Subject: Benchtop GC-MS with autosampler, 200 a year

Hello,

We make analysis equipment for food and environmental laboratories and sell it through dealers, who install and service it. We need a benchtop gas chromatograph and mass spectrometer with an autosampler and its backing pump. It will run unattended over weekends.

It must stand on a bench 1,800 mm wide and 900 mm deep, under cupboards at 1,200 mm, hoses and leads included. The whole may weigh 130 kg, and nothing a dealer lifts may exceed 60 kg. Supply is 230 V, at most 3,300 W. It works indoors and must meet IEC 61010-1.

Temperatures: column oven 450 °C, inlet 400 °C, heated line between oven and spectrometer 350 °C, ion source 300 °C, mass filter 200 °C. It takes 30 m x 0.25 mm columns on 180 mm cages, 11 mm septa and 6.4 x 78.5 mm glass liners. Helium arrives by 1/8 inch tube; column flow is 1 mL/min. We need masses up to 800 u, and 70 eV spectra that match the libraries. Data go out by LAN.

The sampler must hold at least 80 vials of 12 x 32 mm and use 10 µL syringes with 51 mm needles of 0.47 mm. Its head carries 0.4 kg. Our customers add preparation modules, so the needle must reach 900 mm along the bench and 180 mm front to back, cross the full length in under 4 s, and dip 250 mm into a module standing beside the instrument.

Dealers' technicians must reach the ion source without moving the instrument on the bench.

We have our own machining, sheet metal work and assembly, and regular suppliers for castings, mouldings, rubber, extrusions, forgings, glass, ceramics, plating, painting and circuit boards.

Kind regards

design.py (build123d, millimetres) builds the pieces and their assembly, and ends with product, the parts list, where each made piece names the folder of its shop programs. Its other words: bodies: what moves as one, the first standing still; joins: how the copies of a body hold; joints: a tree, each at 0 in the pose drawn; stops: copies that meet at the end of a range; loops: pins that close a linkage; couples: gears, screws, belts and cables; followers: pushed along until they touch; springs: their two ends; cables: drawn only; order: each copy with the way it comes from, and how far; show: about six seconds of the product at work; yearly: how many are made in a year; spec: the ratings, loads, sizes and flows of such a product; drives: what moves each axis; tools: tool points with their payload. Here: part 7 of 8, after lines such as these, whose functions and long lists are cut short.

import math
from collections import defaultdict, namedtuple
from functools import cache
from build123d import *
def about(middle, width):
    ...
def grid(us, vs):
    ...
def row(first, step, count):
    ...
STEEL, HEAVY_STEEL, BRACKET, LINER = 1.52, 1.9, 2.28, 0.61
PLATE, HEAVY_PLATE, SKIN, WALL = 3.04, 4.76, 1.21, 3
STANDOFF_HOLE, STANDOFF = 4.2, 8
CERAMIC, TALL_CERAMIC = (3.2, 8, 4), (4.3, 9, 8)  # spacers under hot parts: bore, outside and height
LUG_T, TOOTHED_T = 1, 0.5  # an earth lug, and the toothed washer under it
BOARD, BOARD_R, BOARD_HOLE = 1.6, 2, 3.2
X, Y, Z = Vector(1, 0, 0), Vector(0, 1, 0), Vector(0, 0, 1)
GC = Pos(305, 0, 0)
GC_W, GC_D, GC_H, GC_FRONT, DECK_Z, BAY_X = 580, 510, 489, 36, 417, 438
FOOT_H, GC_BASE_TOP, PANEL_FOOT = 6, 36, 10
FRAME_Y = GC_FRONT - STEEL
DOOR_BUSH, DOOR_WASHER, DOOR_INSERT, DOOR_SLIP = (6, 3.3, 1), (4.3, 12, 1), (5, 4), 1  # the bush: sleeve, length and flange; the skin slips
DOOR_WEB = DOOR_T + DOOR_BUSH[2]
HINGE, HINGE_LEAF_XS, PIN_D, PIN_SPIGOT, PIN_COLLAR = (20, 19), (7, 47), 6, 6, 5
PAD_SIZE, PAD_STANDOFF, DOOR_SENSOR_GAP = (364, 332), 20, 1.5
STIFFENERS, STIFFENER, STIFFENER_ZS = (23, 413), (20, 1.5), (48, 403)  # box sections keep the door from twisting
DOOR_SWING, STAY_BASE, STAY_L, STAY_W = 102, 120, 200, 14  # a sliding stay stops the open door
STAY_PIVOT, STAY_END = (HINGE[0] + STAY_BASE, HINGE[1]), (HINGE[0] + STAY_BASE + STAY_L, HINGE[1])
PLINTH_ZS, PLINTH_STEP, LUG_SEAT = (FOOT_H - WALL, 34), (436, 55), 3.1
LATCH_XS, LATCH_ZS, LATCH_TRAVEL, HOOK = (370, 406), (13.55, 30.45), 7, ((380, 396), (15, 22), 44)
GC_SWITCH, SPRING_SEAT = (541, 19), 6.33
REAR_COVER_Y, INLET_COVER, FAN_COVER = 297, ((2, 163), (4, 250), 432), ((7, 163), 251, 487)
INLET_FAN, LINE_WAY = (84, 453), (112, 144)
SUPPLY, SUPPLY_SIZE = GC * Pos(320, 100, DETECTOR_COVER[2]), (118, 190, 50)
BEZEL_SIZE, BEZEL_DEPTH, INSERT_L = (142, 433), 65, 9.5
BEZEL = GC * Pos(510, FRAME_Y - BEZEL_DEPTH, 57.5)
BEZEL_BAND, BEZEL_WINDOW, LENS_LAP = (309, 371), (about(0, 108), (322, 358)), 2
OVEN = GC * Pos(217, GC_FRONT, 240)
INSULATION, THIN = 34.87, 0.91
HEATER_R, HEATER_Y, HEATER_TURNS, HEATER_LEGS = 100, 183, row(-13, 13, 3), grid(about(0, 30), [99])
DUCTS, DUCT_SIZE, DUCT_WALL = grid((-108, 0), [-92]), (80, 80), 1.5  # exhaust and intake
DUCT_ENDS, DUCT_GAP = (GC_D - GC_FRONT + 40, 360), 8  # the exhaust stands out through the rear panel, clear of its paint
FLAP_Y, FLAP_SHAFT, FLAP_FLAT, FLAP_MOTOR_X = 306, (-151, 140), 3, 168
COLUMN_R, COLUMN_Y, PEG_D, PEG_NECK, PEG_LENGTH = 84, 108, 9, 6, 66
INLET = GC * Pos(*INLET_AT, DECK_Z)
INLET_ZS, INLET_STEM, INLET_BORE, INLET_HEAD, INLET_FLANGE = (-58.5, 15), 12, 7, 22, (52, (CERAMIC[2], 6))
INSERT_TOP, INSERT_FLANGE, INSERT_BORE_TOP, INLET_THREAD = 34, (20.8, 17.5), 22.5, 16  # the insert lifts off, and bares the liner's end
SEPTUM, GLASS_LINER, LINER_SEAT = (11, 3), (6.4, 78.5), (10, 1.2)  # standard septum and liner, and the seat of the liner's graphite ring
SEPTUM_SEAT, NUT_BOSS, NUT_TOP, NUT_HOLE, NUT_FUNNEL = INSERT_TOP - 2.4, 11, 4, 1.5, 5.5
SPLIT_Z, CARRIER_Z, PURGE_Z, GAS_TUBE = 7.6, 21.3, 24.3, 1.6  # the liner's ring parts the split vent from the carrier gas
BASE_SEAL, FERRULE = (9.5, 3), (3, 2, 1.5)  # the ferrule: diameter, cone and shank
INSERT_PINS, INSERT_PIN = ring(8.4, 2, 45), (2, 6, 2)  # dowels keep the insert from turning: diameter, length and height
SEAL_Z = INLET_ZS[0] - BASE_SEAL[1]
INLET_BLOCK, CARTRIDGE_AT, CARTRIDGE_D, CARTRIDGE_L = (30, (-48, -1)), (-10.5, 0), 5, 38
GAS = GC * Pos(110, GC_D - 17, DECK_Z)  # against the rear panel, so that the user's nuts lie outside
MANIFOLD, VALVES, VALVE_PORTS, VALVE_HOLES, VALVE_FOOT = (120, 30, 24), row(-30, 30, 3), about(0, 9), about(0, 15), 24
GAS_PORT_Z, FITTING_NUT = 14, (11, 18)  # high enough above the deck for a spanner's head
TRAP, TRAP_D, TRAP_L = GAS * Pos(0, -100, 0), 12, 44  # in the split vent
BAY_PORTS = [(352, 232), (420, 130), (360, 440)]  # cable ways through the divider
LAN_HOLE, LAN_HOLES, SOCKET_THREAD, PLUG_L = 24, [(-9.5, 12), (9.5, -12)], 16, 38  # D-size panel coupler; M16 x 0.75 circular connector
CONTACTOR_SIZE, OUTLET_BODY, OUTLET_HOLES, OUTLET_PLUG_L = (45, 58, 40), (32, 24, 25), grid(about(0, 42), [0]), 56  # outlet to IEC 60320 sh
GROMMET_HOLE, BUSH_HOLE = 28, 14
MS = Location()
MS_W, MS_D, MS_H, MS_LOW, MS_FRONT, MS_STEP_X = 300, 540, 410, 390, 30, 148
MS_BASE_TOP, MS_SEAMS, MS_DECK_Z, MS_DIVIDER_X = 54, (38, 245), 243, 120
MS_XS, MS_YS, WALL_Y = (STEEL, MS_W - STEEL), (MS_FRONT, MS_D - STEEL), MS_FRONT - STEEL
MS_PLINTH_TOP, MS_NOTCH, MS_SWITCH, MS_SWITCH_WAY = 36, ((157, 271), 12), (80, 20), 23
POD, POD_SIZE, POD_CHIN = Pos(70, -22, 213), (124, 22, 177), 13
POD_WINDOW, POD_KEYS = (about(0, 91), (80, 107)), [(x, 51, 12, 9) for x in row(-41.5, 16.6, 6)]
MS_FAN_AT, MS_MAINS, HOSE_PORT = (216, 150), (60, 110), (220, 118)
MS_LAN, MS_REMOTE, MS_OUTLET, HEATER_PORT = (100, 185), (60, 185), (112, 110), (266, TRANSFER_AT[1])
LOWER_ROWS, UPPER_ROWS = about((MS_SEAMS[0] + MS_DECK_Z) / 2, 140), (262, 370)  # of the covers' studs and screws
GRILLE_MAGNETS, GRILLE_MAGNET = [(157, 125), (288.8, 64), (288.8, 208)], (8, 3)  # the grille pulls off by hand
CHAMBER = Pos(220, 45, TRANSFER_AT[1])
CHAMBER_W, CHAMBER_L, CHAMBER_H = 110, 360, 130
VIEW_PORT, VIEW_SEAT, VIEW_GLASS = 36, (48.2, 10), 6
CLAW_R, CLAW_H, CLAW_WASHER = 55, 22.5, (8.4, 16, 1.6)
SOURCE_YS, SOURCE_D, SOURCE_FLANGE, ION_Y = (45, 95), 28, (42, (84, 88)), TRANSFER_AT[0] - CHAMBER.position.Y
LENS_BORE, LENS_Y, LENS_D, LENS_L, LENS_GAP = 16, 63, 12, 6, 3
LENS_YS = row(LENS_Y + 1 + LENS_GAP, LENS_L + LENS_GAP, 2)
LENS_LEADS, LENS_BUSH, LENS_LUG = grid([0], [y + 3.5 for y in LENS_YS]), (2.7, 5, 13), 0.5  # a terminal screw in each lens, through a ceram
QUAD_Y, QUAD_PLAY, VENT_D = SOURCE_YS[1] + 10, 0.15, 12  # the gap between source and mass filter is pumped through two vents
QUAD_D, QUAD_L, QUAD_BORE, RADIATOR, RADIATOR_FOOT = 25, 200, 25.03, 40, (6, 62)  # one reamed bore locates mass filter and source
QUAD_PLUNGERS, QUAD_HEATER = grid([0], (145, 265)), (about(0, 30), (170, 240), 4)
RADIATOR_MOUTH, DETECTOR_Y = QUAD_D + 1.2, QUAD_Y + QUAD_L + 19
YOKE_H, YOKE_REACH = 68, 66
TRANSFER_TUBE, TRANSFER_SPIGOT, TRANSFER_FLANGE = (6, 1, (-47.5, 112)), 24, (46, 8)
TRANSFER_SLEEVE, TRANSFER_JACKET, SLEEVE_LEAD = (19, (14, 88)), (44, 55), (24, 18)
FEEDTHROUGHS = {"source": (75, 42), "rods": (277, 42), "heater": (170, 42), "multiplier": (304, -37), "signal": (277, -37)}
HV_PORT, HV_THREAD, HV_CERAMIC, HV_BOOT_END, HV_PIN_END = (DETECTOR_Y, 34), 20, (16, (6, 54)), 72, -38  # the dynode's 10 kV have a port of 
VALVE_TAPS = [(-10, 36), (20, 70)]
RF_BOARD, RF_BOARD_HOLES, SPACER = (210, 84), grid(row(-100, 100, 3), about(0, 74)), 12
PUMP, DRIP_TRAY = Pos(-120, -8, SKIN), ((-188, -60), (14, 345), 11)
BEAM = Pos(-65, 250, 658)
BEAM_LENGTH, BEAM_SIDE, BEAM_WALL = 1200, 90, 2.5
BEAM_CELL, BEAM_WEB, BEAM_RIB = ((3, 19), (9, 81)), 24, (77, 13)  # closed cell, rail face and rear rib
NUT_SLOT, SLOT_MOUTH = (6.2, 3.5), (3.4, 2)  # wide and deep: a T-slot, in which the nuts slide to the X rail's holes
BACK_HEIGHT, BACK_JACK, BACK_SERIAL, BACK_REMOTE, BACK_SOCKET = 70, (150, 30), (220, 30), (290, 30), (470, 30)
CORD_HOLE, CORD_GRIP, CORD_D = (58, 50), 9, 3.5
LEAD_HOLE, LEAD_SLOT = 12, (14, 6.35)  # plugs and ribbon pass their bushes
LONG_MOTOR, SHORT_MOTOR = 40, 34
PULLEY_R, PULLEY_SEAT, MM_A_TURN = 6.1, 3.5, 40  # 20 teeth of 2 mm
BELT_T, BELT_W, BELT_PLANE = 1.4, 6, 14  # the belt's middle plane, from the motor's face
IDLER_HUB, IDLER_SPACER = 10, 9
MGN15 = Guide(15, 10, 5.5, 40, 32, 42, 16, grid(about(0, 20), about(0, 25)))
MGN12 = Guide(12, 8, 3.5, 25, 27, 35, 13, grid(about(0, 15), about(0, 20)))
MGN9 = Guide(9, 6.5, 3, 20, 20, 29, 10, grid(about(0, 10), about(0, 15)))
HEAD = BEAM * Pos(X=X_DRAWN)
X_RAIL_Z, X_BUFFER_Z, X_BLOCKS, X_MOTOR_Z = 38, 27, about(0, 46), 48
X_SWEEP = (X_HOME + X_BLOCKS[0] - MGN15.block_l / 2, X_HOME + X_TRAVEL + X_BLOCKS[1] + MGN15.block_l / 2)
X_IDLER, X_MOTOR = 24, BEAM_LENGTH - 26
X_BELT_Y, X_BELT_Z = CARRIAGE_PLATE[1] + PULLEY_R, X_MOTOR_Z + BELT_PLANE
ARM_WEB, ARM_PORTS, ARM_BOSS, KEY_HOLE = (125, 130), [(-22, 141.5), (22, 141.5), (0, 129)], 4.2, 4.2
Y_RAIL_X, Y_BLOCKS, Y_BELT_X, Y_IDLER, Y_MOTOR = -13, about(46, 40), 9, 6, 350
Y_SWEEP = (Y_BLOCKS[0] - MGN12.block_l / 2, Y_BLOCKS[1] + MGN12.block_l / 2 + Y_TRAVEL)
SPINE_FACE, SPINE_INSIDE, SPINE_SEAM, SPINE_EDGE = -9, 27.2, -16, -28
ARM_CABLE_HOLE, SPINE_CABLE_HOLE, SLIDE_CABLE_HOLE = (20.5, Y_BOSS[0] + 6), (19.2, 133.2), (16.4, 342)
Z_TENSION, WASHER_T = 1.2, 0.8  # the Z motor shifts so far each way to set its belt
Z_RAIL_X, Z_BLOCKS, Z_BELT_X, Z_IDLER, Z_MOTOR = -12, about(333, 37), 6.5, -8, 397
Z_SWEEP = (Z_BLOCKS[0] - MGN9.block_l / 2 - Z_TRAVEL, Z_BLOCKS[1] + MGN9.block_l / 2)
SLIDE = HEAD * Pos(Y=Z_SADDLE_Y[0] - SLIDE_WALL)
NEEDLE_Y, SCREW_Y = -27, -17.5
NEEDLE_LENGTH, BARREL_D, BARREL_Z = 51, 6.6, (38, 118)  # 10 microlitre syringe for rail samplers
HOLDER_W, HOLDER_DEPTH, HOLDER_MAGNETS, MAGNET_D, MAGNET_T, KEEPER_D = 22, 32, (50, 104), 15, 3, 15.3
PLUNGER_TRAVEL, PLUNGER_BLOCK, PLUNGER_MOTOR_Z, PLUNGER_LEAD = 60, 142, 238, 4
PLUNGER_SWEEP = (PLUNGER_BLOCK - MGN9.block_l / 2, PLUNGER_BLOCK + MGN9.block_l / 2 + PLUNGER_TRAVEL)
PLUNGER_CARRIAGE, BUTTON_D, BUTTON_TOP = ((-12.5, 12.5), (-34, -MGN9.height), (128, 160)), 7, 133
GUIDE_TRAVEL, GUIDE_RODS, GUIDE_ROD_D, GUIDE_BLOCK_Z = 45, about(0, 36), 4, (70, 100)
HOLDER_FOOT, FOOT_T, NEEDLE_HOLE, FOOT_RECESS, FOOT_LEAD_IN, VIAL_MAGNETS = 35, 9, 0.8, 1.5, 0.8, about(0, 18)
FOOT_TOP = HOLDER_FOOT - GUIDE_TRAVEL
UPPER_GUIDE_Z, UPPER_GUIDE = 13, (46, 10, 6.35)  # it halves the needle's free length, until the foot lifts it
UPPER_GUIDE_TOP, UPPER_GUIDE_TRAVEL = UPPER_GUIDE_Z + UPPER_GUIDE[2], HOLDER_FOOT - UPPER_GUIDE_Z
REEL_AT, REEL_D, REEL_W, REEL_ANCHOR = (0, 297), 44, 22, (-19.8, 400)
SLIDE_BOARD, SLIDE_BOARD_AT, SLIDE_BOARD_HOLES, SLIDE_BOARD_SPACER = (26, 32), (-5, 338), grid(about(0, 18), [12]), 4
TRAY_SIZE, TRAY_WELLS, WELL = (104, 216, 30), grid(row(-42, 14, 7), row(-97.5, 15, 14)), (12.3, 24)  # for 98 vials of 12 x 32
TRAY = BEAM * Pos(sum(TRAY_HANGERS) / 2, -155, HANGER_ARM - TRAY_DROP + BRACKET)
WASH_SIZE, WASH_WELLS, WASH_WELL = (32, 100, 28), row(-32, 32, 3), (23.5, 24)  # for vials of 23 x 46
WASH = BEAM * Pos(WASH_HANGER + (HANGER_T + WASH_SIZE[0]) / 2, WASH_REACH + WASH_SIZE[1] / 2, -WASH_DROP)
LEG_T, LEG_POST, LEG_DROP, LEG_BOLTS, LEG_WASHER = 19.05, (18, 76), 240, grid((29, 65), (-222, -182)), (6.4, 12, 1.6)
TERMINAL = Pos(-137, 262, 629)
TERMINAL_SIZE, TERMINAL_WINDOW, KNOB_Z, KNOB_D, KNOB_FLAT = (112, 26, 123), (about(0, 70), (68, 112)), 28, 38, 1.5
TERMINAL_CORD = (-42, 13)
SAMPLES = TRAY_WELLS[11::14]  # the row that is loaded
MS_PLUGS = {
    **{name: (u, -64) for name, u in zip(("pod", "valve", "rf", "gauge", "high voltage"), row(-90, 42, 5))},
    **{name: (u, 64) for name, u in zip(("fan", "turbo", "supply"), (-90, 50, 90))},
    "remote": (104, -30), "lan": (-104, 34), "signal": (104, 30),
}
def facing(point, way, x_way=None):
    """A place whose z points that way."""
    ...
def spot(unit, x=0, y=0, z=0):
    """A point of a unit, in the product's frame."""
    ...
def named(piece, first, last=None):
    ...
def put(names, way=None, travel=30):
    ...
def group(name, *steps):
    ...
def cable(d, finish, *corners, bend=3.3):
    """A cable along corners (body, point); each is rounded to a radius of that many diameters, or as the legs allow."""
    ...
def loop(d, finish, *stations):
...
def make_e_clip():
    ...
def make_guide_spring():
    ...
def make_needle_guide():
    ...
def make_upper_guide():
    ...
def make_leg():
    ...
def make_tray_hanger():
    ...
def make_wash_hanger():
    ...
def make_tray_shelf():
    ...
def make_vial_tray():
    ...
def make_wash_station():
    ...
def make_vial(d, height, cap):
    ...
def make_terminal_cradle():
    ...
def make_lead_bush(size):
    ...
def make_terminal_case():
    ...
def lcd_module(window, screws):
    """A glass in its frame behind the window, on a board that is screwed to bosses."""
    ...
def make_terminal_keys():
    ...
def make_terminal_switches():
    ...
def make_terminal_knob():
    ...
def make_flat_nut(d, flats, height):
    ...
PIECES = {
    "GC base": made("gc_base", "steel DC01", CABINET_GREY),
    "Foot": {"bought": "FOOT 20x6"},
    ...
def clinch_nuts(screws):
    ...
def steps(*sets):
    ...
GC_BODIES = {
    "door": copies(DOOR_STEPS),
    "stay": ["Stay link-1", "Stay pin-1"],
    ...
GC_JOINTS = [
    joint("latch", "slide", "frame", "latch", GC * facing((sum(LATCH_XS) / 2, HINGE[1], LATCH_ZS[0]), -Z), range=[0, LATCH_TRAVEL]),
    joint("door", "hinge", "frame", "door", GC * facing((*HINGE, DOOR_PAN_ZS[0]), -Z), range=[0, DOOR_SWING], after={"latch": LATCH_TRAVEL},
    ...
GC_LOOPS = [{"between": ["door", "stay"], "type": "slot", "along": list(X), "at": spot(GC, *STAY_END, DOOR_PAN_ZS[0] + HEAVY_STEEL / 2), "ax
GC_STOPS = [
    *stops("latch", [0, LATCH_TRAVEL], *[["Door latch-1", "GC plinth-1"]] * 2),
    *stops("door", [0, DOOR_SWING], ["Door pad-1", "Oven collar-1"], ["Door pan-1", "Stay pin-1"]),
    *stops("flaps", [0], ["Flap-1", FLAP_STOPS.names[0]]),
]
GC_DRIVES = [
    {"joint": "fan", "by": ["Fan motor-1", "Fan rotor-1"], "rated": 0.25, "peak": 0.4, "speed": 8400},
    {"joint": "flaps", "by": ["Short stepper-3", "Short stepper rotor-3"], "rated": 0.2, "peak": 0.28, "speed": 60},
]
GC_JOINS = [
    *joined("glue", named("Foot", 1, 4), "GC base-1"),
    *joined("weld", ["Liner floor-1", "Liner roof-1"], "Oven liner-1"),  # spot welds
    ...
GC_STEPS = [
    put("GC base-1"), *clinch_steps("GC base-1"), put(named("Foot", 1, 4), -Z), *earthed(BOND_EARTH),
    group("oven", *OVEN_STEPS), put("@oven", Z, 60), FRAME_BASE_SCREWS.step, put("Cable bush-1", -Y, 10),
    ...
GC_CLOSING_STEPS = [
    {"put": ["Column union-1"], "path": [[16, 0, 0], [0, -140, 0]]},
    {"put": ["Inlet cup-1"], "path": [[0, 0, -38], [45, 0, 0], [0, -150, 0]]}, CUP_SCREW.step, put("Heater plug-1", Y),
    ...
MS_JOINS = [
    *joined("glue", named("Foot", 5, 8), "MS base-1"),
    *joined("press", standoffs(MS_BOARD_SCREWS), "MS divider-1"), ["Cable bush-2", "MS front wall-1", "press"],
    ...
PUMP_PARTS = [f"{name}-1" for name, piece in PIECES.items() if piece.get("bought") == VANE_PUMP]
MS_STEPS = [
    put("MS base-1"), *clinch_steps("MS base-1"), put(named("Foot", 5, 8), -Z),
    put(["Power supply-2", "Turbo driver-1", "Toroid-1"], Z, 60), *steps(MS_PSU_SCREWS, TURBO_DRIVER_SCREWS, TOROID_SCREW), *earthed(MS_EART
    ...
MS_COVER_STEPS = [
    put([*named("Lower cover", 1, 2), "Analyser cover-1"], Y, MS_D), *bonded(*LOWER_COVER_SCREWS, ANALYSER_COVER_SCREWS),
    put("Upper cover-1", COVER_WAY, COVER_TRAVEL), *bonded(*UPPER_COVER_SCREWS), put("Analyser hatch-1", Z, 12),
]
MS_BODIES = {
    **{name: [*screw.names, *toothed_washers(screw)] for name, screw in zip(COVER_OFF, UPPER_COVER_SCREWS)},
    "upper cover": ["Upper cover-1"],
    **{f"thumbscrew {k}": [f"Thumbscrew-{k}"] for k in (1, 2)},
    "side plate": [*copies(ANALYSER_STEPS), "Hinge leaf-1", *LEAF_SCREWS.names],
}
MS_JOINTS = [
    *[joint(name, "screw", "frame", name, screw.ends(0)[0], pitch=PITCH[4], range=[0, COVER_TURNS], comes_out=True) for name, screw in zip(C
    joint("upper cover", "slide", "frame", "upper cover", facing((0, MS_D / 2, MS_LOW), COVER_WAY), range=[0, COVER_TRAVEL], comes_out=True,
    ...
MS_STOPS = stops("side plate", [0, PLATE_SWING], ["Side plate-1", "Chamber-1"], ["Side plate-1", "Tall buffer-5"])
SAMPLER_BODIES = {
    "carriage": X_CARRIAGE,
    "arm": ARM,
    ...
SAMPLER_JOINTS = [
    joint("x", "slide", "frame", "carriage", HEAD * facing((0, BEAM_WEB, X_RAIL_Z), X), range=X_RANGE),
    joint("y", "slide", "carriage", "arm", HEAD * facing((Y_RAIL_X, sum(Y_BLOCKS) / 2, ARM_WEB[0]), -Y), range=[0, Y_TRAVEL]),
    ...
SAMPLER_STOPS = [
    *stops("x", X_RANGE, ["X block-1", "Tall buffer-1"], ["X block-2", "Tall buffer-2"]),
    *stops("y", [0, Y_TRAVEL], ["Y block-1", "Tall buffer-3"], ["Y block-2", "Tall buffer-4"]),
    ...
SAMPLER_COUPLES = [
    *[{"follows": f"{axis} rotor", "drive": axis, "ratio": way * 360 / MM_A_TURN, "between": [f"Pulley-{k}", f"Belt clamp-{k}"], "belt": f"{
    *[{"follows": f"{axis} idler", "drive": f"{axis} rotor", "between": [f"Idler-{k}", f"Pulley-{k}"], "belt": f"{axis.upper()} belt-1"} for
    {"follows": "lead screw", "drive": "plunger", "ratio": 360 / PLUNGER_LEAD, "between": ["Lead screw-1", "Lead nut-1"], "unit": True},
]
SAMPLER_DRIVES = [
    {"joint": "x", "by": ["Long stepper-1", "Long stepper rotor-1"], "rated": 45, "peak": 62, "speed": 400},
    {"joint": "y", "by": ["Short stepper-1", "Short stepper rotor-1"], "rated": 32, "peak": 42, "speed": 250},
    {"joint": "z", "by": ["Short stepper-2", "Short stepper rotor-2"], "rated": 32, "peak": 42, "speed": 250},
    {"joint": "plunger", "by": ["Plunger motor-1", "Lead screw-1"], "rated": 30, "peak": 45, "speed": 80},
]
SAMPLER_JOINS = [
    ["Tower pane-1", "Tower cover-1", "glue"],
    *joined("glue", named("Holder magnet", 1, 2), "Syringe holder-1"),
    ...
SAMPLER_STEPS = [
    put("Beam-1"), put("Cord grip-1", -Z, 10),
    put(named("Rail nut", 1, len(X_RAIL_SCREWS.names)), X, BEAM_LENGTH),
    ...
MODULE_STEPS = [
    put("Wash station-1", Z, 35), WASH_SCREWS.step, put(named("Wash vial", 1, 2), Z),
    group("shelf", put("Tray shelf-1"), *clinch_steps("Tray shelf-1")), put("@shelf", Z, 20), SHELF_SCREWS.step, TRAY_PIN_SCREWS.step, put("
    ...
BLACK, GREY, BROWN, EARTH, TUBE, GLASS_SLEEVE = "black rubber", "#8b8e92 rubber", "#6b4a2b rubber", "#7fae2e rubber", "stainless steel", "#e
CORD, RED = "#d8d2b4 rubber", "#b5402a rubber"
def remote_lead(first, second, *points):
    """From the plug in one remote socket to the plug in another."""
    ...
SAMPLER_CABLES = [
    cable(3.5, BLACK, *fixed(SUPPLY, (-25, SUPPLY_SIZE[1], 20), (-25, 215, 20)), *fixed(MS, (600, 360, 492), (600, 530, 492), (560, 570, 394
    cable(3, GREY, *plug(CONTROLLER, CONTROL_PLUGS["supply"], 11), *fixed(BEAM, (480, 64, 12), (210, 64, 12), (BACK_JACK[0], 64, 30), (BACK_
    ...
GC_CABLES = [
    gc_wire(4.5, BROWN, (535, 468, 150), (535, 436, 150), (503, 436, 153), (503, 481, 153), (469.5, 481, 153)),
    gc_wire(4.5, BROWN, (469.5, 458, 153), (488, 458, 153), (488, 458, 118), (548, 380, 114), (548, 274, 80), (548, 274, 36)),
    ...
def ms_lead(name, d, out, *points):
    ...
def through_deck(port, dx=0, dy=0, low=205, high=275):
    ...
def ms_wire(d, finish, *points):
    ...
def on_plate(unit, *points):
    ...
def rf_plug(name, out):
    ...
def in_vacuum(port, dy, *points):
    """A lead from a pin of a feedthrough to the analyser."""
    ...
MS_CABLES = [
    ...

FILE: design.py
    ms_wire(3, EARTH, (54.5, 512, 9.6), (74, 512, 12), (60, 533, 72), (36.5, 536.8, 72)),
    ms_wire(4, BROWN, (236, 494, 36), (236, 494, 76), (200, 512, 76), (90, 512, 50), (75, 500, 30), (75, 486, 30)),
    cable(4, BROWN, *fixed(MS, (222, 494, 36), (222, 494, 88), (160, 497, 96), (MS_OUTLET[0], 497, MS_OUTLET[1])), *fixed(PUMP_OUTLET, (0, 0, -OUTLET_BODY[2]))),
    cable(6, BLACK, *fixed(PUMP_OUTLET, (0, 0, OUTLET_PLUG_L), (0, 0, OUTLET_PLUG_L + 36)), *fixed(MS, (-100, 590, 150), (-100, 400, 184), (-100, 277, 184))),
    ms_lead("supply", 4, 25, (80, 400, 115), (160, 400, 115), (196, 494, 80), (196, 494, 36)),
    ms_wire(4, GREY, (208, 494, 36), (208, 494, 72), (200, 294, 85), (200, 294, 53)),
    ms_lead("turbo", 3, 32, (73, 395, 125), (160, 395, 125), (186, 294, 90), (186, 294, 53)),
    ms_wire(5, BLACK, (250, 294, 53), (250, 294, 85), (150, 235, 85), (148, 175, 109), (172, 175, 109)),
    *twin(ms_lead("fan", 2, 15, (90, 62, 70), (150, 58, 100), (160, 45, 112), (170, 45, 112))),
    ms_lead("pod", 3, 38, *through_deck(0, -3, -4, 194, 300), (POD.position.X, 44, 300), (POD.position.X, -9.5, 300)),
    *twin(cable(0.6, GREY, *fixed(POD, (14, 6.5, 60), (14, 17, 63), (14, 17, 78), (14, 12.5, 78)))),
    *twin(ms_lead("valve", 2, 24, *through_deck(0, 3, -3, 200, 382), (180, 53, 382), (195, 115, 388), (229, 115, 388))),  # over the side plate's sweep
    ms_lead("gauge", 3, 28, *through_deck(1, 6, -2, 205, 308), (234, 480, 308), (234, 455, 308)),
    ms_lead("high voltage", 3, 32, *through_deck(1, 4, 5, 200, 300), (176, 495, 300), (176, 495, 273)),
    # The side plate's leads come past its hinge, and slacken as it opens
    cable(4.5, GREY, *plug(MS_BOARD, MS_PLUGS["rf"], 35), *fixed(MS, *through_deck(1, 0, -6, 210, 290)), *on_plate(MS, (96, 350, 290), (96, 240, 290)), *rf_plug("link", 36)[::-1]),
    cable(3, GREY, *fixed(MS, (32, 410, 53), (32, 410, 90), *through_deck(1, -6, -2, 190, 300)), *on_plate(MS, (104, 350, 300), (104, 290, 300)), *rf_plug("supply", 28)[::-1]),
    cable(3, GREY, *fixed(MS, (176, 485, 273), (176, 485, 318), (110, 470, 318)), *on_plate(MS, (104, 345, 318), (104, 270, 318)), *rf_plug("bias", 28)[::-1]),

    cable(2.5, BLACK, *plug(MS_BOARD, MS_PLUGS["signal"], 22), *fixed(MS, *through_deck(1, -3, 6, 200, 271)), *on_plate(PORT_PLACES["signal"], (0, 0, 80), (0, 0, 16))),  # coaxial
    loop(3.5, RED, ("frame", (176, 475, 273), Z), ("frame", (140, 484, 342), -X), ("side plate", (52, 400, 342), -Y), ("side plate", spot(PORT_PLACES["dynode"], z=HV_BOOT_END), X)),
    loop(3, RED, ("frame", (176, 465, 273), Z), ("frame", (150, 462, 296), -X), ("side plate", (86, 378, 275), -Y), ("side plate", spot(PORT_PLACES["multiplier"], z=40), X)),
    *[
        cable(d, GREY, *rf_plug(name, 22), *on_plate(CHAMBER, (-110, y + dy, z), (-83.7, y + dy, z)))
        for name, d, port, dy in (("source", 4, "source", 0), ("heater", 3, "heater", 0), ("rods a", 2, "rods", -3), ("rods b", 2, "rods", 3)) for y, z in [FEEDTHROUGHS[port]]
    ],
    *twin(in_vacuum("source", -3, (-24, 72, 20), (-22, 42, 8), (-13, 42, 4))),  # source heater
    *twin(in_vacuum("source", -1.5, (-20, 73.5, 24), (-12, 46, 22), (-4.5, 44, 17))),  # filaments
    *twin(in_vacuum("source", 0, (-28, 75, 14), (-26, 46, -20), (-4.5, 44, -17))),
    in_vacuum("source", 1, (-28, 76, 16), (-26, 31, 3), (0, 31, 0), (0, 36, 0)),  # repeller
    *[in_vacuum("source", 2 + k, (-19.2, y, 20), (-19.2, y, 3)) for k, (_, y) in enumerate(LENS_LEADS)],  # to the lenses' lugs
    in_vacuum("rods", -3, (-22, 310, 22), (-7.9, 310, 0), (-7.9, QUAD_Y + QUAD_L, 0)),  # mass filter
    in_vacuum("rods", 3, (-8, 309, 28), (0, 309, 7.9), (0, QUAD_Y + QUAD_L, 7.9)),
    in_vacuum("signal", 0, (-24, 316, -36), (0, DETECTOR_Y, -36), (0, DETECTOR_Y, -26)),  # the detector's signal, screened, far from the rods' leads
    *twin(in_vacuum("heater", 0, (-26, 162, 30), (0, 162, 22), (0, QUAD_HEATER[1][0], 22))),
    in_vacuum("multiplier", 0, (-30, DETECTOR_Y, -7.2), (-10.5, DETECTOR_Y, -7.2)),
    cable(1, GLASS_SLEEVE, *on_plate(PORT_PLACES["dynode"], (0, 0, HV_PIN_END)), *on_plate(CHAMBER, (0, *HV_PORT), (0, DETECTOR_Y, 20))),
    ms_lead("lan", 4, 48, (57, 300, 170), (MS_LAN[0] - 10, 470, 200), (MS_LAN[0], 490, MS_LAN[1]), (MS_LAN[0], MS_D - 18, MS_LAN[1])),
    cable(4, GLASS_SLEEVE, *fixed(TRANSFER, (SLEEVE_LEAD[0], 0, SLEEVE_LEAD[1]), (340, 0, SLEEVE_LEAD[1])), *fixed(HEATER_GLAND, (0, 0, -45), (0, 0, 60)), *fixed(HEATER_SOCKET, (0, 0, 90), (0, 0, PLUG_L))),
    ms_lead("remote", 3, 45, (MS_REMOTE[0], 440, MS_REMOTE[1]), (MS_REMOTE[0], MS_D - 10, MS_REMOTE[1])),
    remote_lead(3, 2, (200, 610, 370), (600, 590, 370)),
    loop(
        20, "#8a7a5a rubber", ("frame", spot(PUMP, -92, 165, 254), -X), ("frame", (-282, 190, 199), (-0.6, 0.2, -0.8)), ("frame", (-326, 208, 105), (-0.25, 0.15, -1)), ("frame", (-300, 290, 11), (0.6, 1, 0)),
        ("frame", (-110, 450, 11), (0.7, 1, 0)), ("frame", (90, 680, 50), (1, 0.1, 0.45)), ("frame", (HOSE_PORT[0], 570, HOSE_PORT[1]), -Y), ("frame", spot(TURBO, 0, -62, MS_DECK_Z - HOSE_PORT[1]), -Y),
    ),
]

NEEDLE, FOOT_Z = Vector(spot(SLIDE, 0, NEEDLE_Y, BARREL_Z[0] - NEEDLE_LENGTH)), spot(SLIDE, z=FOOT_TOP - FOOT_T)[2]
DUCT_MOUTHS = [spot(OVEN, x, end - 5, z) for (x, z), end in zip(DUCTS, DUCT_ENDS)]


def visit(top, depth, plunger, **more):
    """The head goes over a septum, sets its needle guide down, pierces it, works the plunger and rises again."""
    drop = FOOT_Z - top[2]
    return [
        {"move": {"x": top[0] - NEEDLE.X, "y": NEEDLE.Y - top[1]}, "seconds": 1},
        {"move": {"z": drop}, "seconds": 0.5},
        {"move": {"z": drop + depth, "needle guide": depth}, "seconds": 0.3},
        {"move": {"plunger": plunger, **more}, "seconds": 0.6},
        {"move": {"z": drop, "needle guide": 0}, "seconds": 0.2},
        {"move": {"z": 0}, "seconds": 0.5},
    ]


product = {
    "name": "GC-MS with rail autosampler",
    "yearly": 200,
    "pieces": PIECES,
    "bodies": {"frame": ["GC base-1"], **SAMPLER_BODIES, **GC_BODIES, **MS_BODIES},
    # Screws on the sampler's moving links, on pulleys, fan and flaps have thread locker; the cable bushes snap in
    "joins": [*GC_JOINS, *MS_JOINS, *SAMPLER_JOINS, *[[nut, sheet, "press"] for sheet, sets in CLINCHED.items() for screws, _ in sets for nut in clinch_nuts(screws)]],
    # Z has its whole range beside the cabinets; over them the controller ends it at the taught height
    "joints": [*SAMPLER_JOINTS, *GC_JOINTS, *MS_JOINTS],
    "loops": GC_LOOPS,
    "followers": [{"joint": "upper guide", "between": ["Upper guide-1", "Needle guide-1"], "toward": -1}],
    "stops": [*SAMPLER_STOPS, *GC_STOPS, *MS_STOPS],
    "couples": SAMPLER_COUPLES,
    "drives": [*SAMPLER_DRIVES, *GC_DRIVES],
    "springs": [
        *[{"copy": f"Guide spring-{k}", "from": ["slide", spot(SLIDE, x, SCREW_Y, GUIDE_BLOCK_Z[0])], "to": ["needle guide", spot(SLIDE, x, SCREW_Y, FOOT_TOP)]} for k, x in enumerate(GUIDE_RODS, 1)],
        {"copy": "Latch spring-1", "from": ["frame", spot(GC, sum(LATCH_XS) / 2, HINGE[1], SPRING_SEAT)], "to": ["latch", spot(GC, sum(LATCH_XS) / 2, HINGE[1], LATCH_ZS[1] - WALL)]},
    ],
    "tools": [{"on": "Syringe holder-1", "at": list(NEEDLE), "payload_kg": 0.4}],
    # Sampler, 36 V 4 A from its supply, whose switch cuts all four drives, through the jack to the controller board:
    #   four DRV8825 drivers: X motor 1.5 A by its own lead; Y and Z motors 1.2 A and plunger motor 0.67 A by the
    #   umbilical and the head board. 5 V 1 A from the board's converter: X home sensor, terminal (coiled cord; its
    #   stop key is wired to the sleep pins of all four drivers), and by the umbilical the Y, Z and plunger home sensors
    #   and the needle guide's contact sensor. A ribbon rolls between tower and slide, and plugs into the head board and
    #   the slide board. The remote lead starts the run; the sequence comes by the serial socket (RS-232).
    # Chromatograph, 230 V 10 A by fused inlet and contactor, whose coil (20 mA) the front button switches: oven heater 7 A
    #   behind its cut-out, and fan motor 0.3 A, by the heater relay; 42 V 7 A from the transformer, by a fuse for each zone
    #   and the zone relay, to the inlet heater and to the rear socket of the transfer line heater; 24 V 8.5 A from the supply
    #   to the GC board: relays, flap motor 1.2 A (DRV8825), door sensor, three Pt100, display and keys (5 V), the LAN socket,
    #   two remote sockets, and by the gas board two flow controllers, the back-pressure controller and the inlet fan.
    # Spectrometer, 230 V 5 A by fused inlet and contactor, switched likewise: backing pump 1 A by its outlet; 2 x 18 V 4 A
    #   from the toroid to the RF board; 24 V 8.5 A from the supply to the turbo driver 4.6 A and the MS board: fan, calibrant
    #   valve, gauge, pod (5 V), the LAN and remote sockets and the supply module. That gives the dynode -10 kV and the multiplier
    #   -3 kV by a feedthrough each, and the RF board its bias and the rods' direct voltage. The RF board feeds source, rods
    #   and the mass filter's heater by a feedthrough each. The ion current has a coaxial feedthrough and lead, to the MS board.
    # Protective earth: each base has its earth screw, and a strap to its rear panel; oven shell, fan motor and door have wires
    #   of their own; the other painted panels and covers are bonded by two screws each, over toothed washers on bare metal.
    "cables": [*SAMPLER_CABLES, *GC_CABLES, *MS_CABLES],
    "order": [
        *GC_STEPS,
        group("spectrometer", *MS_STEPS), put("@spectrometer", -X, 110),
        *GC_CLOSING_STEPS,
        put("Drip tray-1", -X), put(PUMP_PARTS, Z),
        group("sampler", *SAMPLER_STEPS), put("@sampler", Z, 130),
        put(named("Leg washer", 1, 4), -X), put(named("Leg washer", 5, 8), X), *steps(*LEG_BOLT_SCREWS),
        *MODULE_STEPS, *MS_COVER_STEPS, put([*named("Remote plug", 1, len(REMOTE_SOCKETS)), "Pump plug-1"], Y),
    ],
    "show": [
        *visit(spot(TRAY, *SAMPLES[3], TRAY_SIZE[2] - WELL[1] + 32), 28, 50, flaps=90),
        *visit(spot(INLET, z=INSERT_TOP + NUT_TOP - FOOT_RECESS), 44, 0, flaps=0, fan=1440),
    ],
    "spec": {
        "grams": 111000,
        "volts": 230,
        "watts": 3300,
        "hot": {"Oven heater-1": 450, "Inlet heater-1": 400, "Transfer heater-1": 350, "Source heater-1": 300, "Quad heater-1": 200},
        "flows": [{"of": "air", "bar": 0.0008, "in": DUCT_MOUTHS[1], "out": DUCT_MOUTHS[0], "open": {"flaps": 90}, "bore": 15}],  # it cools the oven
    },
}

if __name__ == "__main__":
    assembly = Compound(children=[
        GC * make_gc_base(),  # GC base-1
        *[place * make_foot(20, FOOT_H) for place in (*GC_FEET, *MS_FEET)],  # Foot
        GC * make_oven_frame(),  # Oven frame-1
        GC * make_divider(),  # Divider-1
        GC * make_gc_deck(),  # GC deck-1
        GC * make_gc_left_panel(),  # GC left panel-1
        GC * make_gc_right_panel(),  # GC right panel-1
        *[place * make_clinch_nut(3) for _, place in CLINCH_NUTS[3]],  # Clinch nut M3
        *[place * make_clinch_nut(4) for _, place in CLINCH_NUTS[4]],  # Clinch nut M4
        *[place * make_clinch_nut(5) for _, place in CLINCH_NUTS[5]],  # Clinch nut M5
        GC * make_gc_rear_panel(),  # GC rear panel-1
        GC * make_leg_bracket(),  # Leg bracket-1
        GC * make_side_rail(),  # Side rail-1
        GC * make_rear_cover(),  # Rear cover-1
        GC * make_bay_cover(),  # Bay cover-1
        GC * make_detector_cover(),  # Detector cover-1
        GC * make_inlet_cover(),  # Inlet cover-1
        GC * make_fan_cover(),  # Fan cover-1
        GC * facing((INLET_FAN[0], REAR_COVER_Y, INLET_FAN[1]), -Y) * make_axial_fan(50, 15, 40),  # Inlet fan-1
        SUPPLY * make_sampler_supply(),  # Sampler supply-1
        GC * make_gc_plinth(),  # GC plinth-1
        GC * make_door_latch(),  # Door latch-1
        GC * make_latch_bracket(),  # Latch bracket-1
        GC * Pos(sum(LATCH_XS) / 2, HINGE[1], SPRING_SEAT) * make_latch_spring(),  # Latch spring-1
        *[place * make_mains_switch() for place in [GC * facing((GC_SWITCH[0], 0, GC_SWITCH[1]), -Y), facing((MS_SWITCH[0], 0, MS_SWITCH[1]), -Y)]],  # Mains switch
        *[place * make_flat_nut(12, 15, 3) for place in [GC * facing((GC_SWITCH[0], WALL, GC_SWITCH[1]), Y), facing((MS_SWITCH[0], WALL, MS_SWITCH[1]), Y)]],  # Switch nut
        BEZEL * make_bezel(),  # Bezel-1
        *[place * make_ring(5, 6, 0, INSERT_L) for place in BEZEL_SCREWS.ends(STEEL)],  # Insert
        BEZEL * make_display_window(),  # Display window-1
        BEZEL * make_display_lens(),  # Display lens-1
        BEZEL * lcd_module(BEZEL_WINDOW, GC_LCD_SCREWS),  # GC display-1
        BEZEL * make_gc_keys(),  # GC keys-1
        BEZEL * make_switch_plate(about(0, 130), (17, 300), GC_KEY_SCREWS),  # GC switches-1
        GC * make_door_panel(),  # Door panel-1
        *[place * make_ring(4, DOOR_INSERT[0], 0, DOOR_INSERT[1]) for place in DOOR_SCREWS.ends(DOOR_WASHER[2] + DOOR_BUSH[1])],  # Door insert
        *[place * make_door_bush() for place in DOOR_SCREWS.ends(DOOR_WASHER[2] + DOOR_BUSH[1])],  # Door bush
        *[place * make_ring(*DOOR_WASHER) for place in DOOR_SCREWS.ends(DOOR_WASHER[2])],  # Door washer
        GC * make_door_pan(),  # Door pan-1
        *[GC * Pos(x, DOOR_WEB + HEAVY_STEEL + STIFFENER[0] / 2) * make_door_stiffener() for x in STIFFENERS],  # Door stiffener
        GC * Pos(*STAY_PIVOT, PLINTH_ZS[1]) * make_stay_link(),  # Stay link-1
        GC * Pos(*STAY_PIVOT, PLINTH_ZS[1]) * make_stay_pivot(),  # Stay pivot-1
        GC * Pos(*STAY_END, PLINTH_ZS[1] + PLATE) * make_stay_pin(),  # Stay pin-1
        GC * make_door_pad(),  # Door pad-1
        *[place * make_ring(3, STANDOFF_HOLE, PAD_STANDOFF) for place in RETAINER_SCREWS.ends(SKIN + PAD_STANDOFF)],  # Pad standoff
        *[place * make_pad_retainer() for place in RETAINER_SCREWS.ends(SKIN)],  # Pad retainer
        *[GC * Pos(X=x) * make_lower_leaf() for x in (0, STAY_BASE)],  # Lower leaf
        GC * make_upper_leaf(),  # Upper leaf-1
        *[place * make_hinge_pin() for place in [GC * Pos(*HINGE, PLINTH_ZS[1]), GC * facing((*HINGE, DECK_Z), -Z)]],  # Hinge pin
        DOOR_SENSOR * Pos(Z=FRAME_Y - DOOR_WEB - HEAVY_STEEL - DOOR_SENSOR_GAP) * make_ring(0, 8, 0, 50),  # Door sensor-1
        *[place * make_flat_nut(8, 11, 2) for place in (DOOR_SENSOR * facing((0, 0, -STEEL), -Z), DOOR_SENSOR)],  # Sensor nut
        OVEN * make_oven_liner(),  # Oven liner-1
        OVEN * make_liner_floor(),  # Liner floor-1
        OVEN * make_liner_roof(),  # Liner roof-1
        OVEN * make_intake_hood(),  # Intake hood-1
        OVEN * make_oven_collar(),  # Oven collar-1
        OVEN * make_insulation_wrap(),  # Insulation wrap-1
        OVEN * make_insulation_back(),  # Insulation back-1
        OVEN * make_oven_shell(),  # Oven shell-1
        OVEN * make_oven_floor(),  # Oven floor-1
        *[place * make_shroud_post() for place in POST_SCREWS.ends(STEEL, -1)],  # Shroud post
        OVEN * make_shroud(),  # Shroud-1
        OVEN * facing((0, HEATER_Y, 0), Y) * make_oven_heater(),  # Oven heater-1
        FAN_MOTOR * make_fan_motor(),  # Fan motor-1
        FAN_MOTOR * make_fan_rotor(),  # Fan rotor-1
        FAN * make_impeller(),  # Impeller-1
        FAN * make_fan_hub(),  # Fan hub-1
        PROBE_PLACES[0] * make_probe(),  # Oven sensor-1
        PROBE_PLACES[1] * make_probe(),  # Oven cut-out-1
        OVEN * Pos(DUCTS[0][0], 0, DUCTS[0][1]) * make_duct(),  # Duct-1
        OVEN * Pos(DUCTS[1][0], 0, DUCTS[1][1]) * make_intake_duct(),  # Intake duct-1
        OVEN * make_duct_plate(),  # Duct plate-1
        *[place * make_flap_bush() for place in FLAP_BUSHES],  # Flap bush
        *[place * make_flap_collar() for place in FLAP_COLLARS],  # Flap collar
        OVEN * Pos(0, FLAP_Y, DUCTS[0][1]) * make_flap_shaft(),  # Flap shaft-1
        *[place * make_flap() for place in FLAPS],  # Flap
        OVEN * make_flap_bracket(),  # Flap bracket-1
        COUPLING * make_coupling(),  # Flap coupling-1
        *[place * make_column_peg() for place in PEG_SCREWS.ends(THIN, -1)],  # Column peg
        OVEN * facing((0, COLUMN_Y, 0), Y) * make_column(),  # Column-1
        INLET * make_inlet_body(),  # Inlet body-1
        INLET * make_inlet_insert(),  # Inlet insert-1
        *[INLET * Pos(x, y, INLET_ZS[1] + INSERT_PIN[2] - INSERT_PIN[1]) * make_dowel(*INSERT_PIN[:2]) for x, y in INSERT_PINS],  # Insert pin
        INLET * Pos(Z=INSERT_FLANGE[1]) * make_insert_nut(),  # Insert nut-1
        INLET * Pos(Z=INSERT_TOP) * make_septum_nut(),  # Septum nut-1
        INLET * facing((0, 0, SEAL_Z), -Z) * make_base_nut(),  # Base nut-1
        INLET * Pos(Z=SEPTUM_SEAT) * make_ring(0.5, SEPTUM[0], INSERT_TOP - SEPTUM_SEAT),  # Septum-1
        INLET * Pos(Z=INLET_ZS[0]) * make_ring(4, *GLASS_LINER),  # Glass liner-1
        INLET * Pos(Z=INLET_ZS[1] - LINER_SEAT[1]) * make_ring(GLASS_LINER[0], *LINER_SEAT),  # Liner seal-1
        INLET * Pos(Z=SEAL_Z) * make_base_seal(),  # Base seal-1
        INLET * Pos(Z=SEAL_Z) * make_column_ferrule(),  # Column ferrule-1
        INLET * Pos(Z=SEAL_Z - FERRULE[2]) * make_column_nut(),  # Column nut-1
        INLET * make_inlet_cup(),  # Inlet cup-1
        *[place * make_ring(*CERAMIC) for place in CERAMICS],  # Ceramic spacer
        INLET * make_inlet_block(),  # Inlet block-1
        INLET * Pos(*CARTRIDGE_AT, INLET_BLOCK[1][1]) * make_ring(0, CARTRIDGE_D, 0, CARTRIDGE_L),  # Inlet heater-1
        GAS * make_manifold(),  # Manifold-1
        *[GAS * Pos(x, y, MANIFOLD[2] - 0.6) * make_o_ring(3, 1.5) for x, y in grid(VALVES, VALVE_PORTS)],  # Port seal
        GAS * Pos(VALVES[1], 0, MANIFOLD[2]) * make_gas_valve(),  # Gas valve-1
        *[GAS * Pos(x, 0, MANIFOLD[2]) * make_gas_valve() for x in VALVES[::2]],  # Flow valve
        TRAP * make_split_trap(),  # Split trap-1
        *[GAS * facing((x, MANIFOLD[1] / 2, GAS_PORT_Z), Y) * make_tube_fitting(2 * GAS_TUBE) for x in VALVES],  # Tube fitting
        *[GAS * facing((x, -MANIFOLD[1] / 2, GAS_PORT_Z), -Y) * make_tube_fitting(GAS_TUBE) for x in VALVES],  # Capillary fitting
        GAS_BOARD_PLACE * make_gas_board(),  # Gas board-1
        GC_BOARD * make_gc_board(),  # GC board-1
        *[place * make_ring(3, STANDOFF_HOLE, STANDOFF) for screws in STANDOFF_SETS for place in screws.ends(BOARD + STANDOFF)],  # Standoff
        TRANSFORMER * make_transformer(),  # Transformer-1
        *[place * make_module((97, 160, 38), PSU_HOLES) for place in (GC_PSU, MS_PSU)],  # Power supply
        *[place * make_module((45, 58, 28), RELAY_SCREWS[0].centres) for place in RELAYS],  # Heater relay
        *[place * make_module(CONTACTOR_SIZE, CONTACTOR_SCREWS[0].centres) for place in CONTACTORS],  # Contactor
        FUSES * make_module((40, 44, 28), FUSE_SCREWS.centres),  # Fuse block-1
        *[place * make_mains_inlet() for place in (GC_INLET, MS_INLET)],  # Mains inlet
        *[screw.ends(LUG_T)[0] * make_ring(4.3, 9, LUG_T) for screw in EARTH_SCREWS],  # Earth lug
        *[place * make_ring(4.3, 8, TOOTHED_T) for _, place in TOOTHED_WASHERS],  # Toothed washer

        *[place * make_lan_socket() for place in (GC_LAN_PLACE, MS_LAN_PLACE)],  # LAN socket
        HEATER_SOCKET * make_panel_socket(),  # Heater socket-1
        HEATER_SOCKET * make_panel_plug(),  # Heater plug-1
        *[place * make_panel_socket() for place in REMOTE_SOCKETS],  # Remote socket
        *[place * make_panel_plug() for place in REMOTE_SOCKETS],  # Remote plug
        PUMP_OUTLET * make_pump_outlet(),  # Pump outlet-1
        PUMP_OUTLET * make_pump_plug(),  # Pump plug-1
        *[place * facing((0, 0, -wall), -Z) * make_flat_nut(SOCKET_THREAD, 19, 3) for place, wall in zip((HEATER_SOCKET, *UMBILICAL_SOCKETS, *REMOTE_SOCKETS), (STEEL, STEEL, WALL, *[STEEL] * len(REMOTE_SOCKETS)))],  # Socket nut
        *[place * make_grommet(GROMMET_HOLE, STEEL, GROMMET_HOLE - 6) for place in [*[GC * facing((BAY_X, y, z), X) for y, z in BAY_PORTS], *MS_GROMMETS]],  # Grommet
        *[place * make_cable_bush() for place in [GC * facing((GC_SWITCH[0], FRAME_Y, BASE_ROW), -Y), facing((MS_SWITCH[0], WALL_Y, MS_SWITCH_WAY), -Y)]],  # Cable bush
        MS * make_ms_base(),  # MS base-1
        MS * make_ms_front_wall(),  # MS front wall-1
        MS * make_ms_rear_panel(),  # MS rear panel-1
        MS * make_ms_deck(),  # MS deck-1
        MS * make_ms_divider(),  # MS divider-1
        *[place * make_lower_cover() for place in (MS, Pos(MS_W, 0, sum(LOWER_ROWS)) * Rot(Y=180))],  # Lower cover
        MS * make_upper_cover(),  # Upper cover-1
        MS * make_analyser_cover(),  # Analyser cover-1
        *[place * make_cover_stud() for place in COVER_STUDS],  # Cover stud
        MS * make_analyser_hatch(),  # Analyser hatch-1
        MS * make_ms_plinth(),  # MS plinth-1
        MS * make_fascia(),  # Fascia-1
        POD * make_pod(),  # Pod-1
        POD * lcd_module(POD_WINDOW, POD_LCD_SCREWS),  # Pod display-1
        POD * make_pod_keys(),  # Pod keys-1
        POD * make_switch_plate(about(0, 104), (31, 70), POD_KEY_SCREWS),  # Pod switches-1
        MS * make_hood(),  # Hood-1
        MS * make_hood_pane(),  # Hood pane-1
        MS * make_grille(),  # Grille-1
        *[facing((x, WALL_Y, z), -Y) * make_ring(0, *GRILLE_MAGNET) for x, z in GRILLE_MAGNETS],  # Grille magnet
        MS * make_air_filter(),  # Air filter-1
        MS_FAN * make_axial_fan(92, 25, 82.5),  # Turbo fan-1
        CHAMBER * make_chamber(),  # Chamber-1
        CHAMBER * make_side_seal(),  # Side seal-1
        CHAMBER * make_side_plate(),  # Side plate-1
        *[place * make_thumbscrew() for place in THUMBSCREWS],  # Thumbscrew
        CHAMBER * make_plate_hinge(),  # Plate hinge-1
        CHAMBER * make_hinge_leaf(),  # Hinge leaf-1
        SOURCE * Pos(Z=2) * make_ring(0, VIEW_SEAT[0] - 0.2, VIEW_GLASS),  # View glass-1
        *[SOURCE * Pos(Z=z) * make_o_ring(43, 2.5) for z in (1, VIEW_SEAT[1] - 1)],  # View seal
        CHAMBER * make_view_ring(),  # View ring-1
        TURBO * make_turbo_pump(),  # Turbo pump-1
        TURBO * make_turbo_seal(),  # Turbo seal-1
        *[TURBO * Rot(Z=angle) * make_turbo_claw() for angle in row(45, 90, 4)],  # Turbo claw
        *[place * make_ring(*CLAW_WASHER) for place in TURBO_SCREWS.ends(CLAW_WASHER[2])],  # Claw washer
        CHAMBER * Pos(*VALVE_TAPS[0], CHAMBER_H / 2) * make_port_part(8, 9, 10, 6),  # Vent valve-1
        CHAMBER * Pos(*VALVE_TAPS[1], CHAMBER_H / 2) * make_port_part(8, 22, 24, 12),  # Calibrant valve-1
        CHAMBER * facing((14, CHAMBER_L, 0), Y) * make_port_part(12, 32, 44, 14),  # Vacuum gauge-1
        *[PORT_PLACES[name] * make_port_part(12, 14, 10, 9) for name in ("source", "rods", "heater")],  # Feedthrough
        PORT_PLACES["dynode"] * make_hv_feedthrough(),  # High-voltage feedthrough-1
        PORT_PLACES["dynode"] * make_hv_boot(),  # High-voltage boot-1
        PORT_PLACES["multiplier"] * make_port_part(12, 14, 34, 8),  # Multiplier feedthrough-1
        PORT_PLACES["signal"] * make_port_part(12, 12, 10, 6),  # Signal feedthrough-1
        TRANSFER * make_transfer_flange(),  # Transfer flange-1
        TRANSFER * make_transfer_tube(),  # Transfer tube-1
        TRANSFER * make_transfer_core(),  # Transfer core-1
        TRANSFER * Pos(Z=TRANSFER_TUBE[2][1]) * make_column_union(),  # Column union-1
        TRANSFER * Pos(Z=-5.15) * make_o_ring(20.5, 2),  # Transfer seal-1
        TRANSFER * make_transfer_heater(),  # Transfer heater-1
        TRANSFER * make_transfer_jacket(),  # Transfer jacket-1
        CHAMBER * make_radiator(),  # Radiator-1
        *[place * make_ring(*TALL_CERAMIC) for place in RADIATOR_SCREWS.ends(RADIATOR_FOOT[0] + TALL_CERAMIC[2])],  # Radiator spacer
        *[CHAMBER * Pos(x, y, QUAD_D / 2) * make_quad_plunger() for x, y in QUAD_PLUNGERS],  # Quad plunger
        QUAD_STOP * make_screw("Cap", 4, 10),  # Quad stop-1
        CHAMBER * make_quad_heater(),  # Quad heater-1
        SOURCE * Pos(Z=QUAD_Y) * make_quadrupole(),  # Quadrupole-1
        SOURCE * make_source_body(),  # Source body-1
        SOURCE * make_repeller(),  # Repeller-1
        SOURCE * Pos(Z=SOURCE_YS[0]) * make_ring(3.1, 11.9, 5),  # Repeller insulator-1
        SOURCE * facing((0, 0, SOURCE_YS[0]), -Z) * make_flat_nut(3, 5.5, 2.4),  # Repeller nut-1
        SOURCE * Pos(Z=LENS_Y) * make_drawout_plate(),  # Drawout plate-1
        SOURCE * Pos(Z=LENS_YS[0]) * make_lens(),  # Lens-1
        SOURCE * Pos(Z=LENS_YS[1]) * make_entrance_lens(),  # Entrance lens-1
        *[place * make_ring(*LENS_BUSH) for place in LENS_SCREWS.ends(LENS_LUG + LENS_BUSH[2])],  # Lens bush
        *[place * make_ring(LENS_BUSH[0], 6, LENS_LUG) for place in LENS_SCREWS.ends(LENS_LUG)],  # Lens lug
        *[SOURCE * Pos(Z=y - LENS_GAP) * make_ring(8, LENS_D - 0.1, LENS_GAP) for y in LENS_YS],  # Lens spacer
        SOURCE * make_lens_insulator(),  # Lens insulator-1
        SOURCE * make_source_heater(),  # Source heater-1
        *[place * make_filament() for place in (SOURCE, SOURCE * Rot(Z=180))],  # Filament
        CHAMBER * make_magnet_yoke(),  # Magnet yoke-1
        *[CHAMBER * facing((0, ION_Y, side * (YOKE_H / 2 - PLATE)), -side * Z) * make_ring(0, 15, 5) for side in (-1, 1)],  # Source magnet
        CHAMBER * make_detector(),  # Detector-1
        *[place * make_board_spacer() for place in RF_BOARD_SCREWS.ends(BOARD + SPACER)],  # Board spacer
        RF_BOARD_PLACE * make_rf_board(),  # RF board-1
        MS_BOARD * make_ms_board(),  # MS board-1
        TURBO_DRIVER * make_module((100, 100, 55), TURBO_DRIVER_SCREWS.centres),  # Turbo driver-1
        HV_SUPPLY * make_module((64, 100, 40), HV_SCREWS.centres),  # High-voltage supply-1
        TOROID * make_toroid(),  # Toroid-1
        MS * make_drip_tray(),  # Drip tray-1
        PUMP * make_pump_case(),  # Pump case-1
        PUMP * make_pump_plate((-39, -23), (56, 132), 3),  # Pump sight glass-1
        PUMP * make_pump_plate((-17, 41), (57, 134), 1),  # Pump rating plate-1
        PUMP * make_pump_housing(),  # Pump housing-1
        PUMP * make_pump_motor(),  # Pump motor-1
        PUMP * make_pump_foot(),  # Pump foot-1
        PUMP * make_filter_head(),  # Filter head-1
        PUMP * make_filter_bowl(),  # Filter bowl-1
        PUMP * Pos(-92.5, 39, 140) * make_ring(30, 60, 0, 46),  # Filter element-1
        PUMP * make_pump_inlet(),  # Pump inlet-1
        PUMP * make_pump_clamp(),  # Pump clamp-1
        PUMP * make_exhaust_stem(),  # Exhaust stem-1
        X_DRIVE * make_stepper(LONG_MOTOR),  # Long stepper-1
        *[place * make_stepper(SHORT_MOTOR) for place in (Y_DRIVE, Z_DRIVE, FLAP_DRIVE)],  # Short stepper
        X_DRIVE * make_stepper_rotor(LONG_MOTOR),  # Long stepper rotor-1
        *[place * make_stepper_rotor(SHORT_MOTOR) for place in (Y_DRIVE, Z_DRIVE, FLAP_DRIVE)],  # Short stepper rotor
        *[drive * Pos(Z=PULLEY_SEAT) * make_pulley() for drive in DRIVES],  # Pulley
        *[place * make_idler() for place in IDLERS],  # Idler
        *[place * make_ring(5.05, 8, IDLER_HUB / 2, IDLER_HUB / 2) for place in IDLERS],  # Idler hub
        IDLER_SCREWS[2].ends(IDLER_HUB + 1)[0] * make_ring(5.3, 10, 1),  # Idler washer-1
        IDLER_SCREWS[0].ends(IDLER_HUB + IDLER_SPACER + BRACKET, -1)[0] * make_lock_nut(5, 8, 6.2),  # Idler nut-1
        X_DRIVE * Pos(Z=BELT_PLANE) * make_belt(X_MOTOR - X_IDLER),  # X belt-1
        Y_DRIVE * Pos(Z=BELT_PLANE) * Rot(Z=180) * make_belt(Y_MOTOR - Y_IDLER),  # Y belt-1
        Z_DRIVE * Pos(Z=BELT_PLANE) * make_belt(Z_MOTOR - Z_IDLER),  # Z belt-1
        X_RAIL * make_rail(MGN15, X_SWEEP),  # X rail-1
        *[place * make_rail_nut() for place in X_RAIL_SCREWS.ends(MGN15.seat + SLOT_MOUTH[1], -1)],  # Rail nut
        Y_RAIL * make_rail(MGN12, Y_SWEEP),  # Y rail-1
        Z_RAIL * make_rail(MGN9, Z_SWEEP),  # Z rail-1
        PLUNGER_RAIL * make_rail(MGN9, PLUNGER_SWEEP),  # Plunger rail-1
        *[HEAD * facing((x, BEAM_WEB, X_RAIL_Z), Y) * make_block(MGN15) for x in X_BLOCKS],  # X block
        *[HEAD * facing((Y_RAIL_X, y, ARM_WEB[0]), -Z, Y) * make_block(MGN12) for y in Y_BLOCKS],  # Y block
        *[HEAD * facing((Z_RAIL_X, SPINE_FACE, z), -Y, Z) * make_block(MGN9) for z in Z_BLOCKS],  # Z block
        SLIDE * facing((0, 0, PLUNGER_BLOCK), -Y, Z) * make_block(MGN9),  # Plunger block-1
        *[place * make_buffer(13) for place in (*BUFFERS[:4], PLATE_STOP)],  # Tall buffer
        *[place * make_buffer(9) for place in BUFFERS[4:]],  # Short buffer
        *[place * make_light_barrier(True) for place in HOME_SENSORS],  # Home sensor
        CONTACT_SENSOR * make_light_barrier(False),  # Contact sensor-1
        BEAM * make_beam(),  # Beam-1
        BEAM * make_left_end_cap(),  # Left end cap-1
        BEAM * make_right_end_cap(),  # Right end cap-1
        BEAM * make_beam_back(),  # Beam back-1
        CONTROLLER * make_controller_board(),  # Controller board-1
        BEAM * facing((BACK_JACK[0], BEAM_SIDE + STEEL, BACK_JACK[1]), Y) * make_jack(),  # Supply jack-1
        BEAM * facing((BACK_JACK[0], BEAM_SIDE, BACK_JACK[1]), -Y) * make_flat_nut(8, 11, 2),  # Jack nut-1
        SERIAL * make_serial_socket(),  # Serial socket-1
        *[place * make_panel_socket() for place in UMBILICAL_SOCKETS],  # Umbilical socket
        *[place * make_panel_plug() for place in UMBILICAL_SOCKETS],  # Umbilical plug
        HEATER_GLAND * make_gland(),  # Gland-1
        HEATER_GLAND * facing((0, 0, -STEEL), -Z) * make_flat_nut(12, 15, 3),  # Gland nut-1
        BEAM * Pos(X_MOTOR, X_BELT_Y, X_MOTOR_Z) * make_x_motor_bracket(),  # X motor bracket-1
        BEAM * Pos(X_IDLER, X_BELT_Y, X_MOTOR_Z) * make_x_idler_bracket(),  # X idler bracket-1
        *[idler * Pos(Z=-BELT_PLANE) * make_idler_spacer() for idler in IDLERS[:2]],  # Idler spacer
        HEAD * make_x_carriage(),  # X carriage-1
        *[place * make_belt_clamp() for place in CLAMPS],  # Belt clamp
        HEAD * make_y_saddle(),  # Y saddle-1
        HEAD * make_arm(),  # Arm-1
        HEAD * make_arm_end(),  # Arm end-1
        HEAD * make_tail_cover(),  # Tail cover-1
        HEAD_BOARD_PLACE * make_head_board(),  # Head board-1
        HEAD * make_tower_spine(),  # Tower spine-1
        HEAD * make_tower_cover(),  # Tower cover-1
        HEAD * facing((REEL_ANCHOR[0], SPINE_FACE, REEL_ANCHOR[1]), -Y) * make_ring(3.2, 5, 25),  # Anchor sleeve-1
        HEAD * make_tower_pane(),  # Tower pane-1
        HEAD * make_tower_cap(),  # Tower cap-1
        HEAD * make_z_motor_mount(),  # Z motor mount-1
        *[place * make_ring(3.2, 9, WASHER_T) for place in Z_MOTOR_SCREWS.ends(WASHER_T)],  # Motor washer
        HEAD * make_z_saddle(),  # Z saddle-1
        SLIDE * make_slide(),  # Slide-1
        SLIDE_BOARD_PLACE * make_slide_board(),  # Slide board-1
        *[place * make_ring(2.7, 5, SLIDE_BOARD_SPACER) for place in SLIDE_BOARD_SCREWS.ends(BOARD + SLIDE_BOARD_SPACER)],  # Board sleeve
        PLUNGER_DRIVE * make_plunger_motor(),  # Plunger motor-1
        PLUNGER_DRIVE * make_lead_screw(),  # Lead screw-1
        SLIDE * Pos(0, SCREW_Y, PLUNGER_CARRIAGE[2][1]) * make_lead_nut(),  # Lead nut-1
        SLIDE * make_plunger_bracket(),  # Plunger bracket-1
        SLIDE * make_plunger_carriage(),  # Plunger carriage-1
        SLIDE * make_syringe_holder(),  # Syringe holder-1
        *[place * make_ring(0, MAGNET_D, MAGNET_T) for place in KEEPER_SCREWS.ends(0)],  # Holder magnet
        *[place * make_keeper() for place in KEEPERS],  # Keeper
        SLIDE * make_syringe_latch(),  # Syringe latch-1
        SLIDE * facing((0, -HOLDER_DEPTH, BARREL_Z[1] - 8), -Y) * make_foot(6, 2),  # Syringe pad-1
        SLIDE * Pos(Y=NEEDLE_Y) * make_syringe(),  # Syringe-1
        SLIDE * Pos(Y=NEEDLE_Y) * make_plunger(),  # Plunger-1
        *[place * make_guide_block() for place in GUIDE_BLOCKS],  # Guide block
        *[SLIDE * Pos(x, SCREW_Y, FOOT_TOP) * make_guide_rod(FOOT_TOP) for x in GUIDE_RODS],  # Guide rod
        *[SLIDE * Pos(x, y, GUIDE_BLOCK_Z[1]) * Rot(Z=angle) * make_e_clip() for y, angles in ((SCREW_Y, (0, 180)), (NEEDLE_Y, (90, 90))) for x, angle in zip(GUIDE_RODS, angles)],  # Guide clip
        *[SLIDE * Pos(x, SCREW_Y, FOOT_TOP) * make_guide_spring() for x in GUIDE_RODS],  # Guide spring
        SLIDE * Pos(0, NEEDLE_Y, FOOT_TOP) * make_needle_guide(),  # Needle guide-1
        SLIDE * Pos(0, NEEDLE_Y, UPPER_GUIDE_Z) * make_upper_guide(),  # Upper guide-1
        *[SLIDE * Pos(x, NEEDLE_Y, UPPER_GUIDE_TOP) * make_guide_rod(UPPER_GUIDE_TOP) for x in GUIDE_RODS],  # Upper rod
        *[SLIDE * Pos(x, NEEDLE_Y, FOOT_TOP - FOOT_T) * make_ring(0, 4, 2) for x in VIAL_MAGNETS],  # Vial magnet
        SLIDE * facing((REEL_AT[0], 0, REEL_AT[1]), -Y) * make_balance_reel(),  # Balance reel-1
        *[place * make_leg() for place in LEGS],  # Leg
        *[place * make_ring(*LEG_WASHER) for screws in LEG_BOLT_SCREWS for place in screws.ends(LEG_WASHER[2])],  # Leg washer
        *[place * make_tray_hanger() for place in HANGER_PLACES[:2]],  # Tray hanger
        HANGER_PLACES[2] * make_wash_hanger(),  # Wash hanger-1
        TRAY * make_tray_shelf(),  # Tray shelf-1
        TRAY * make_vial_tray(),  # Vial tray-1
        WASH * make_wash_station(),  # Wash station-1
        *[TRAY * Pos(x, y, TRAY_SIZE[2] - WELL[1]) * make_vial(12, 32, 11) for x, y in SAMPLES],  # Sample vial
        *[WASH * Pos(0, y, WASH_SIZE[2] - WASH_WELL[1]) * make_vial(23, 46, 20) for y in WASH_WELLS[1:]],  # Wash vial
        TERMINAL * make_terminal_cradle(),  # Terminal cradle-1
        *[place * make_grommet(CORD_GRIP, BEAM_WALL, CORD_D) for place in [BEAM * facing((*CORD_HOLE, BEAM_WALL), -Z), TERMINAL * facing((*TERMINAL_CORD, -BRACKET), -Z)]],  # Cord grip
        *[place * make_lead_bush((LEAD_HOLE, LEAD_HOLE)) for place in LEAD_BUSHES],  # Lead bush
        HEAD * facing((SPINE_CABLE_HOLE[0], SPINE_FACE, SPINE_CABLE_HOLE[1]), -Y) * make_lead_bush(LEAD_SLOT),  # Slot bush-1
        TERMINAL * make_terminal_case(),  # Terminal case-1
        TERMINAL * lcd_module(TERMINAL_WINDOW, TERMINAL_LCD_SCREWS),  # Terminal display-1
        TERMINAL * make_terminal_keys(),  # Terminal keys-1
        TERMINAL * make_terminal_switches(),  # Terminal switches-1
        KNOB * make_terminal_knob(),  # Terminal knob-1
        KNOB_SCREW.ends(0)[0] * make_ring(3, 4, 0, 4),  # Knob insert-1
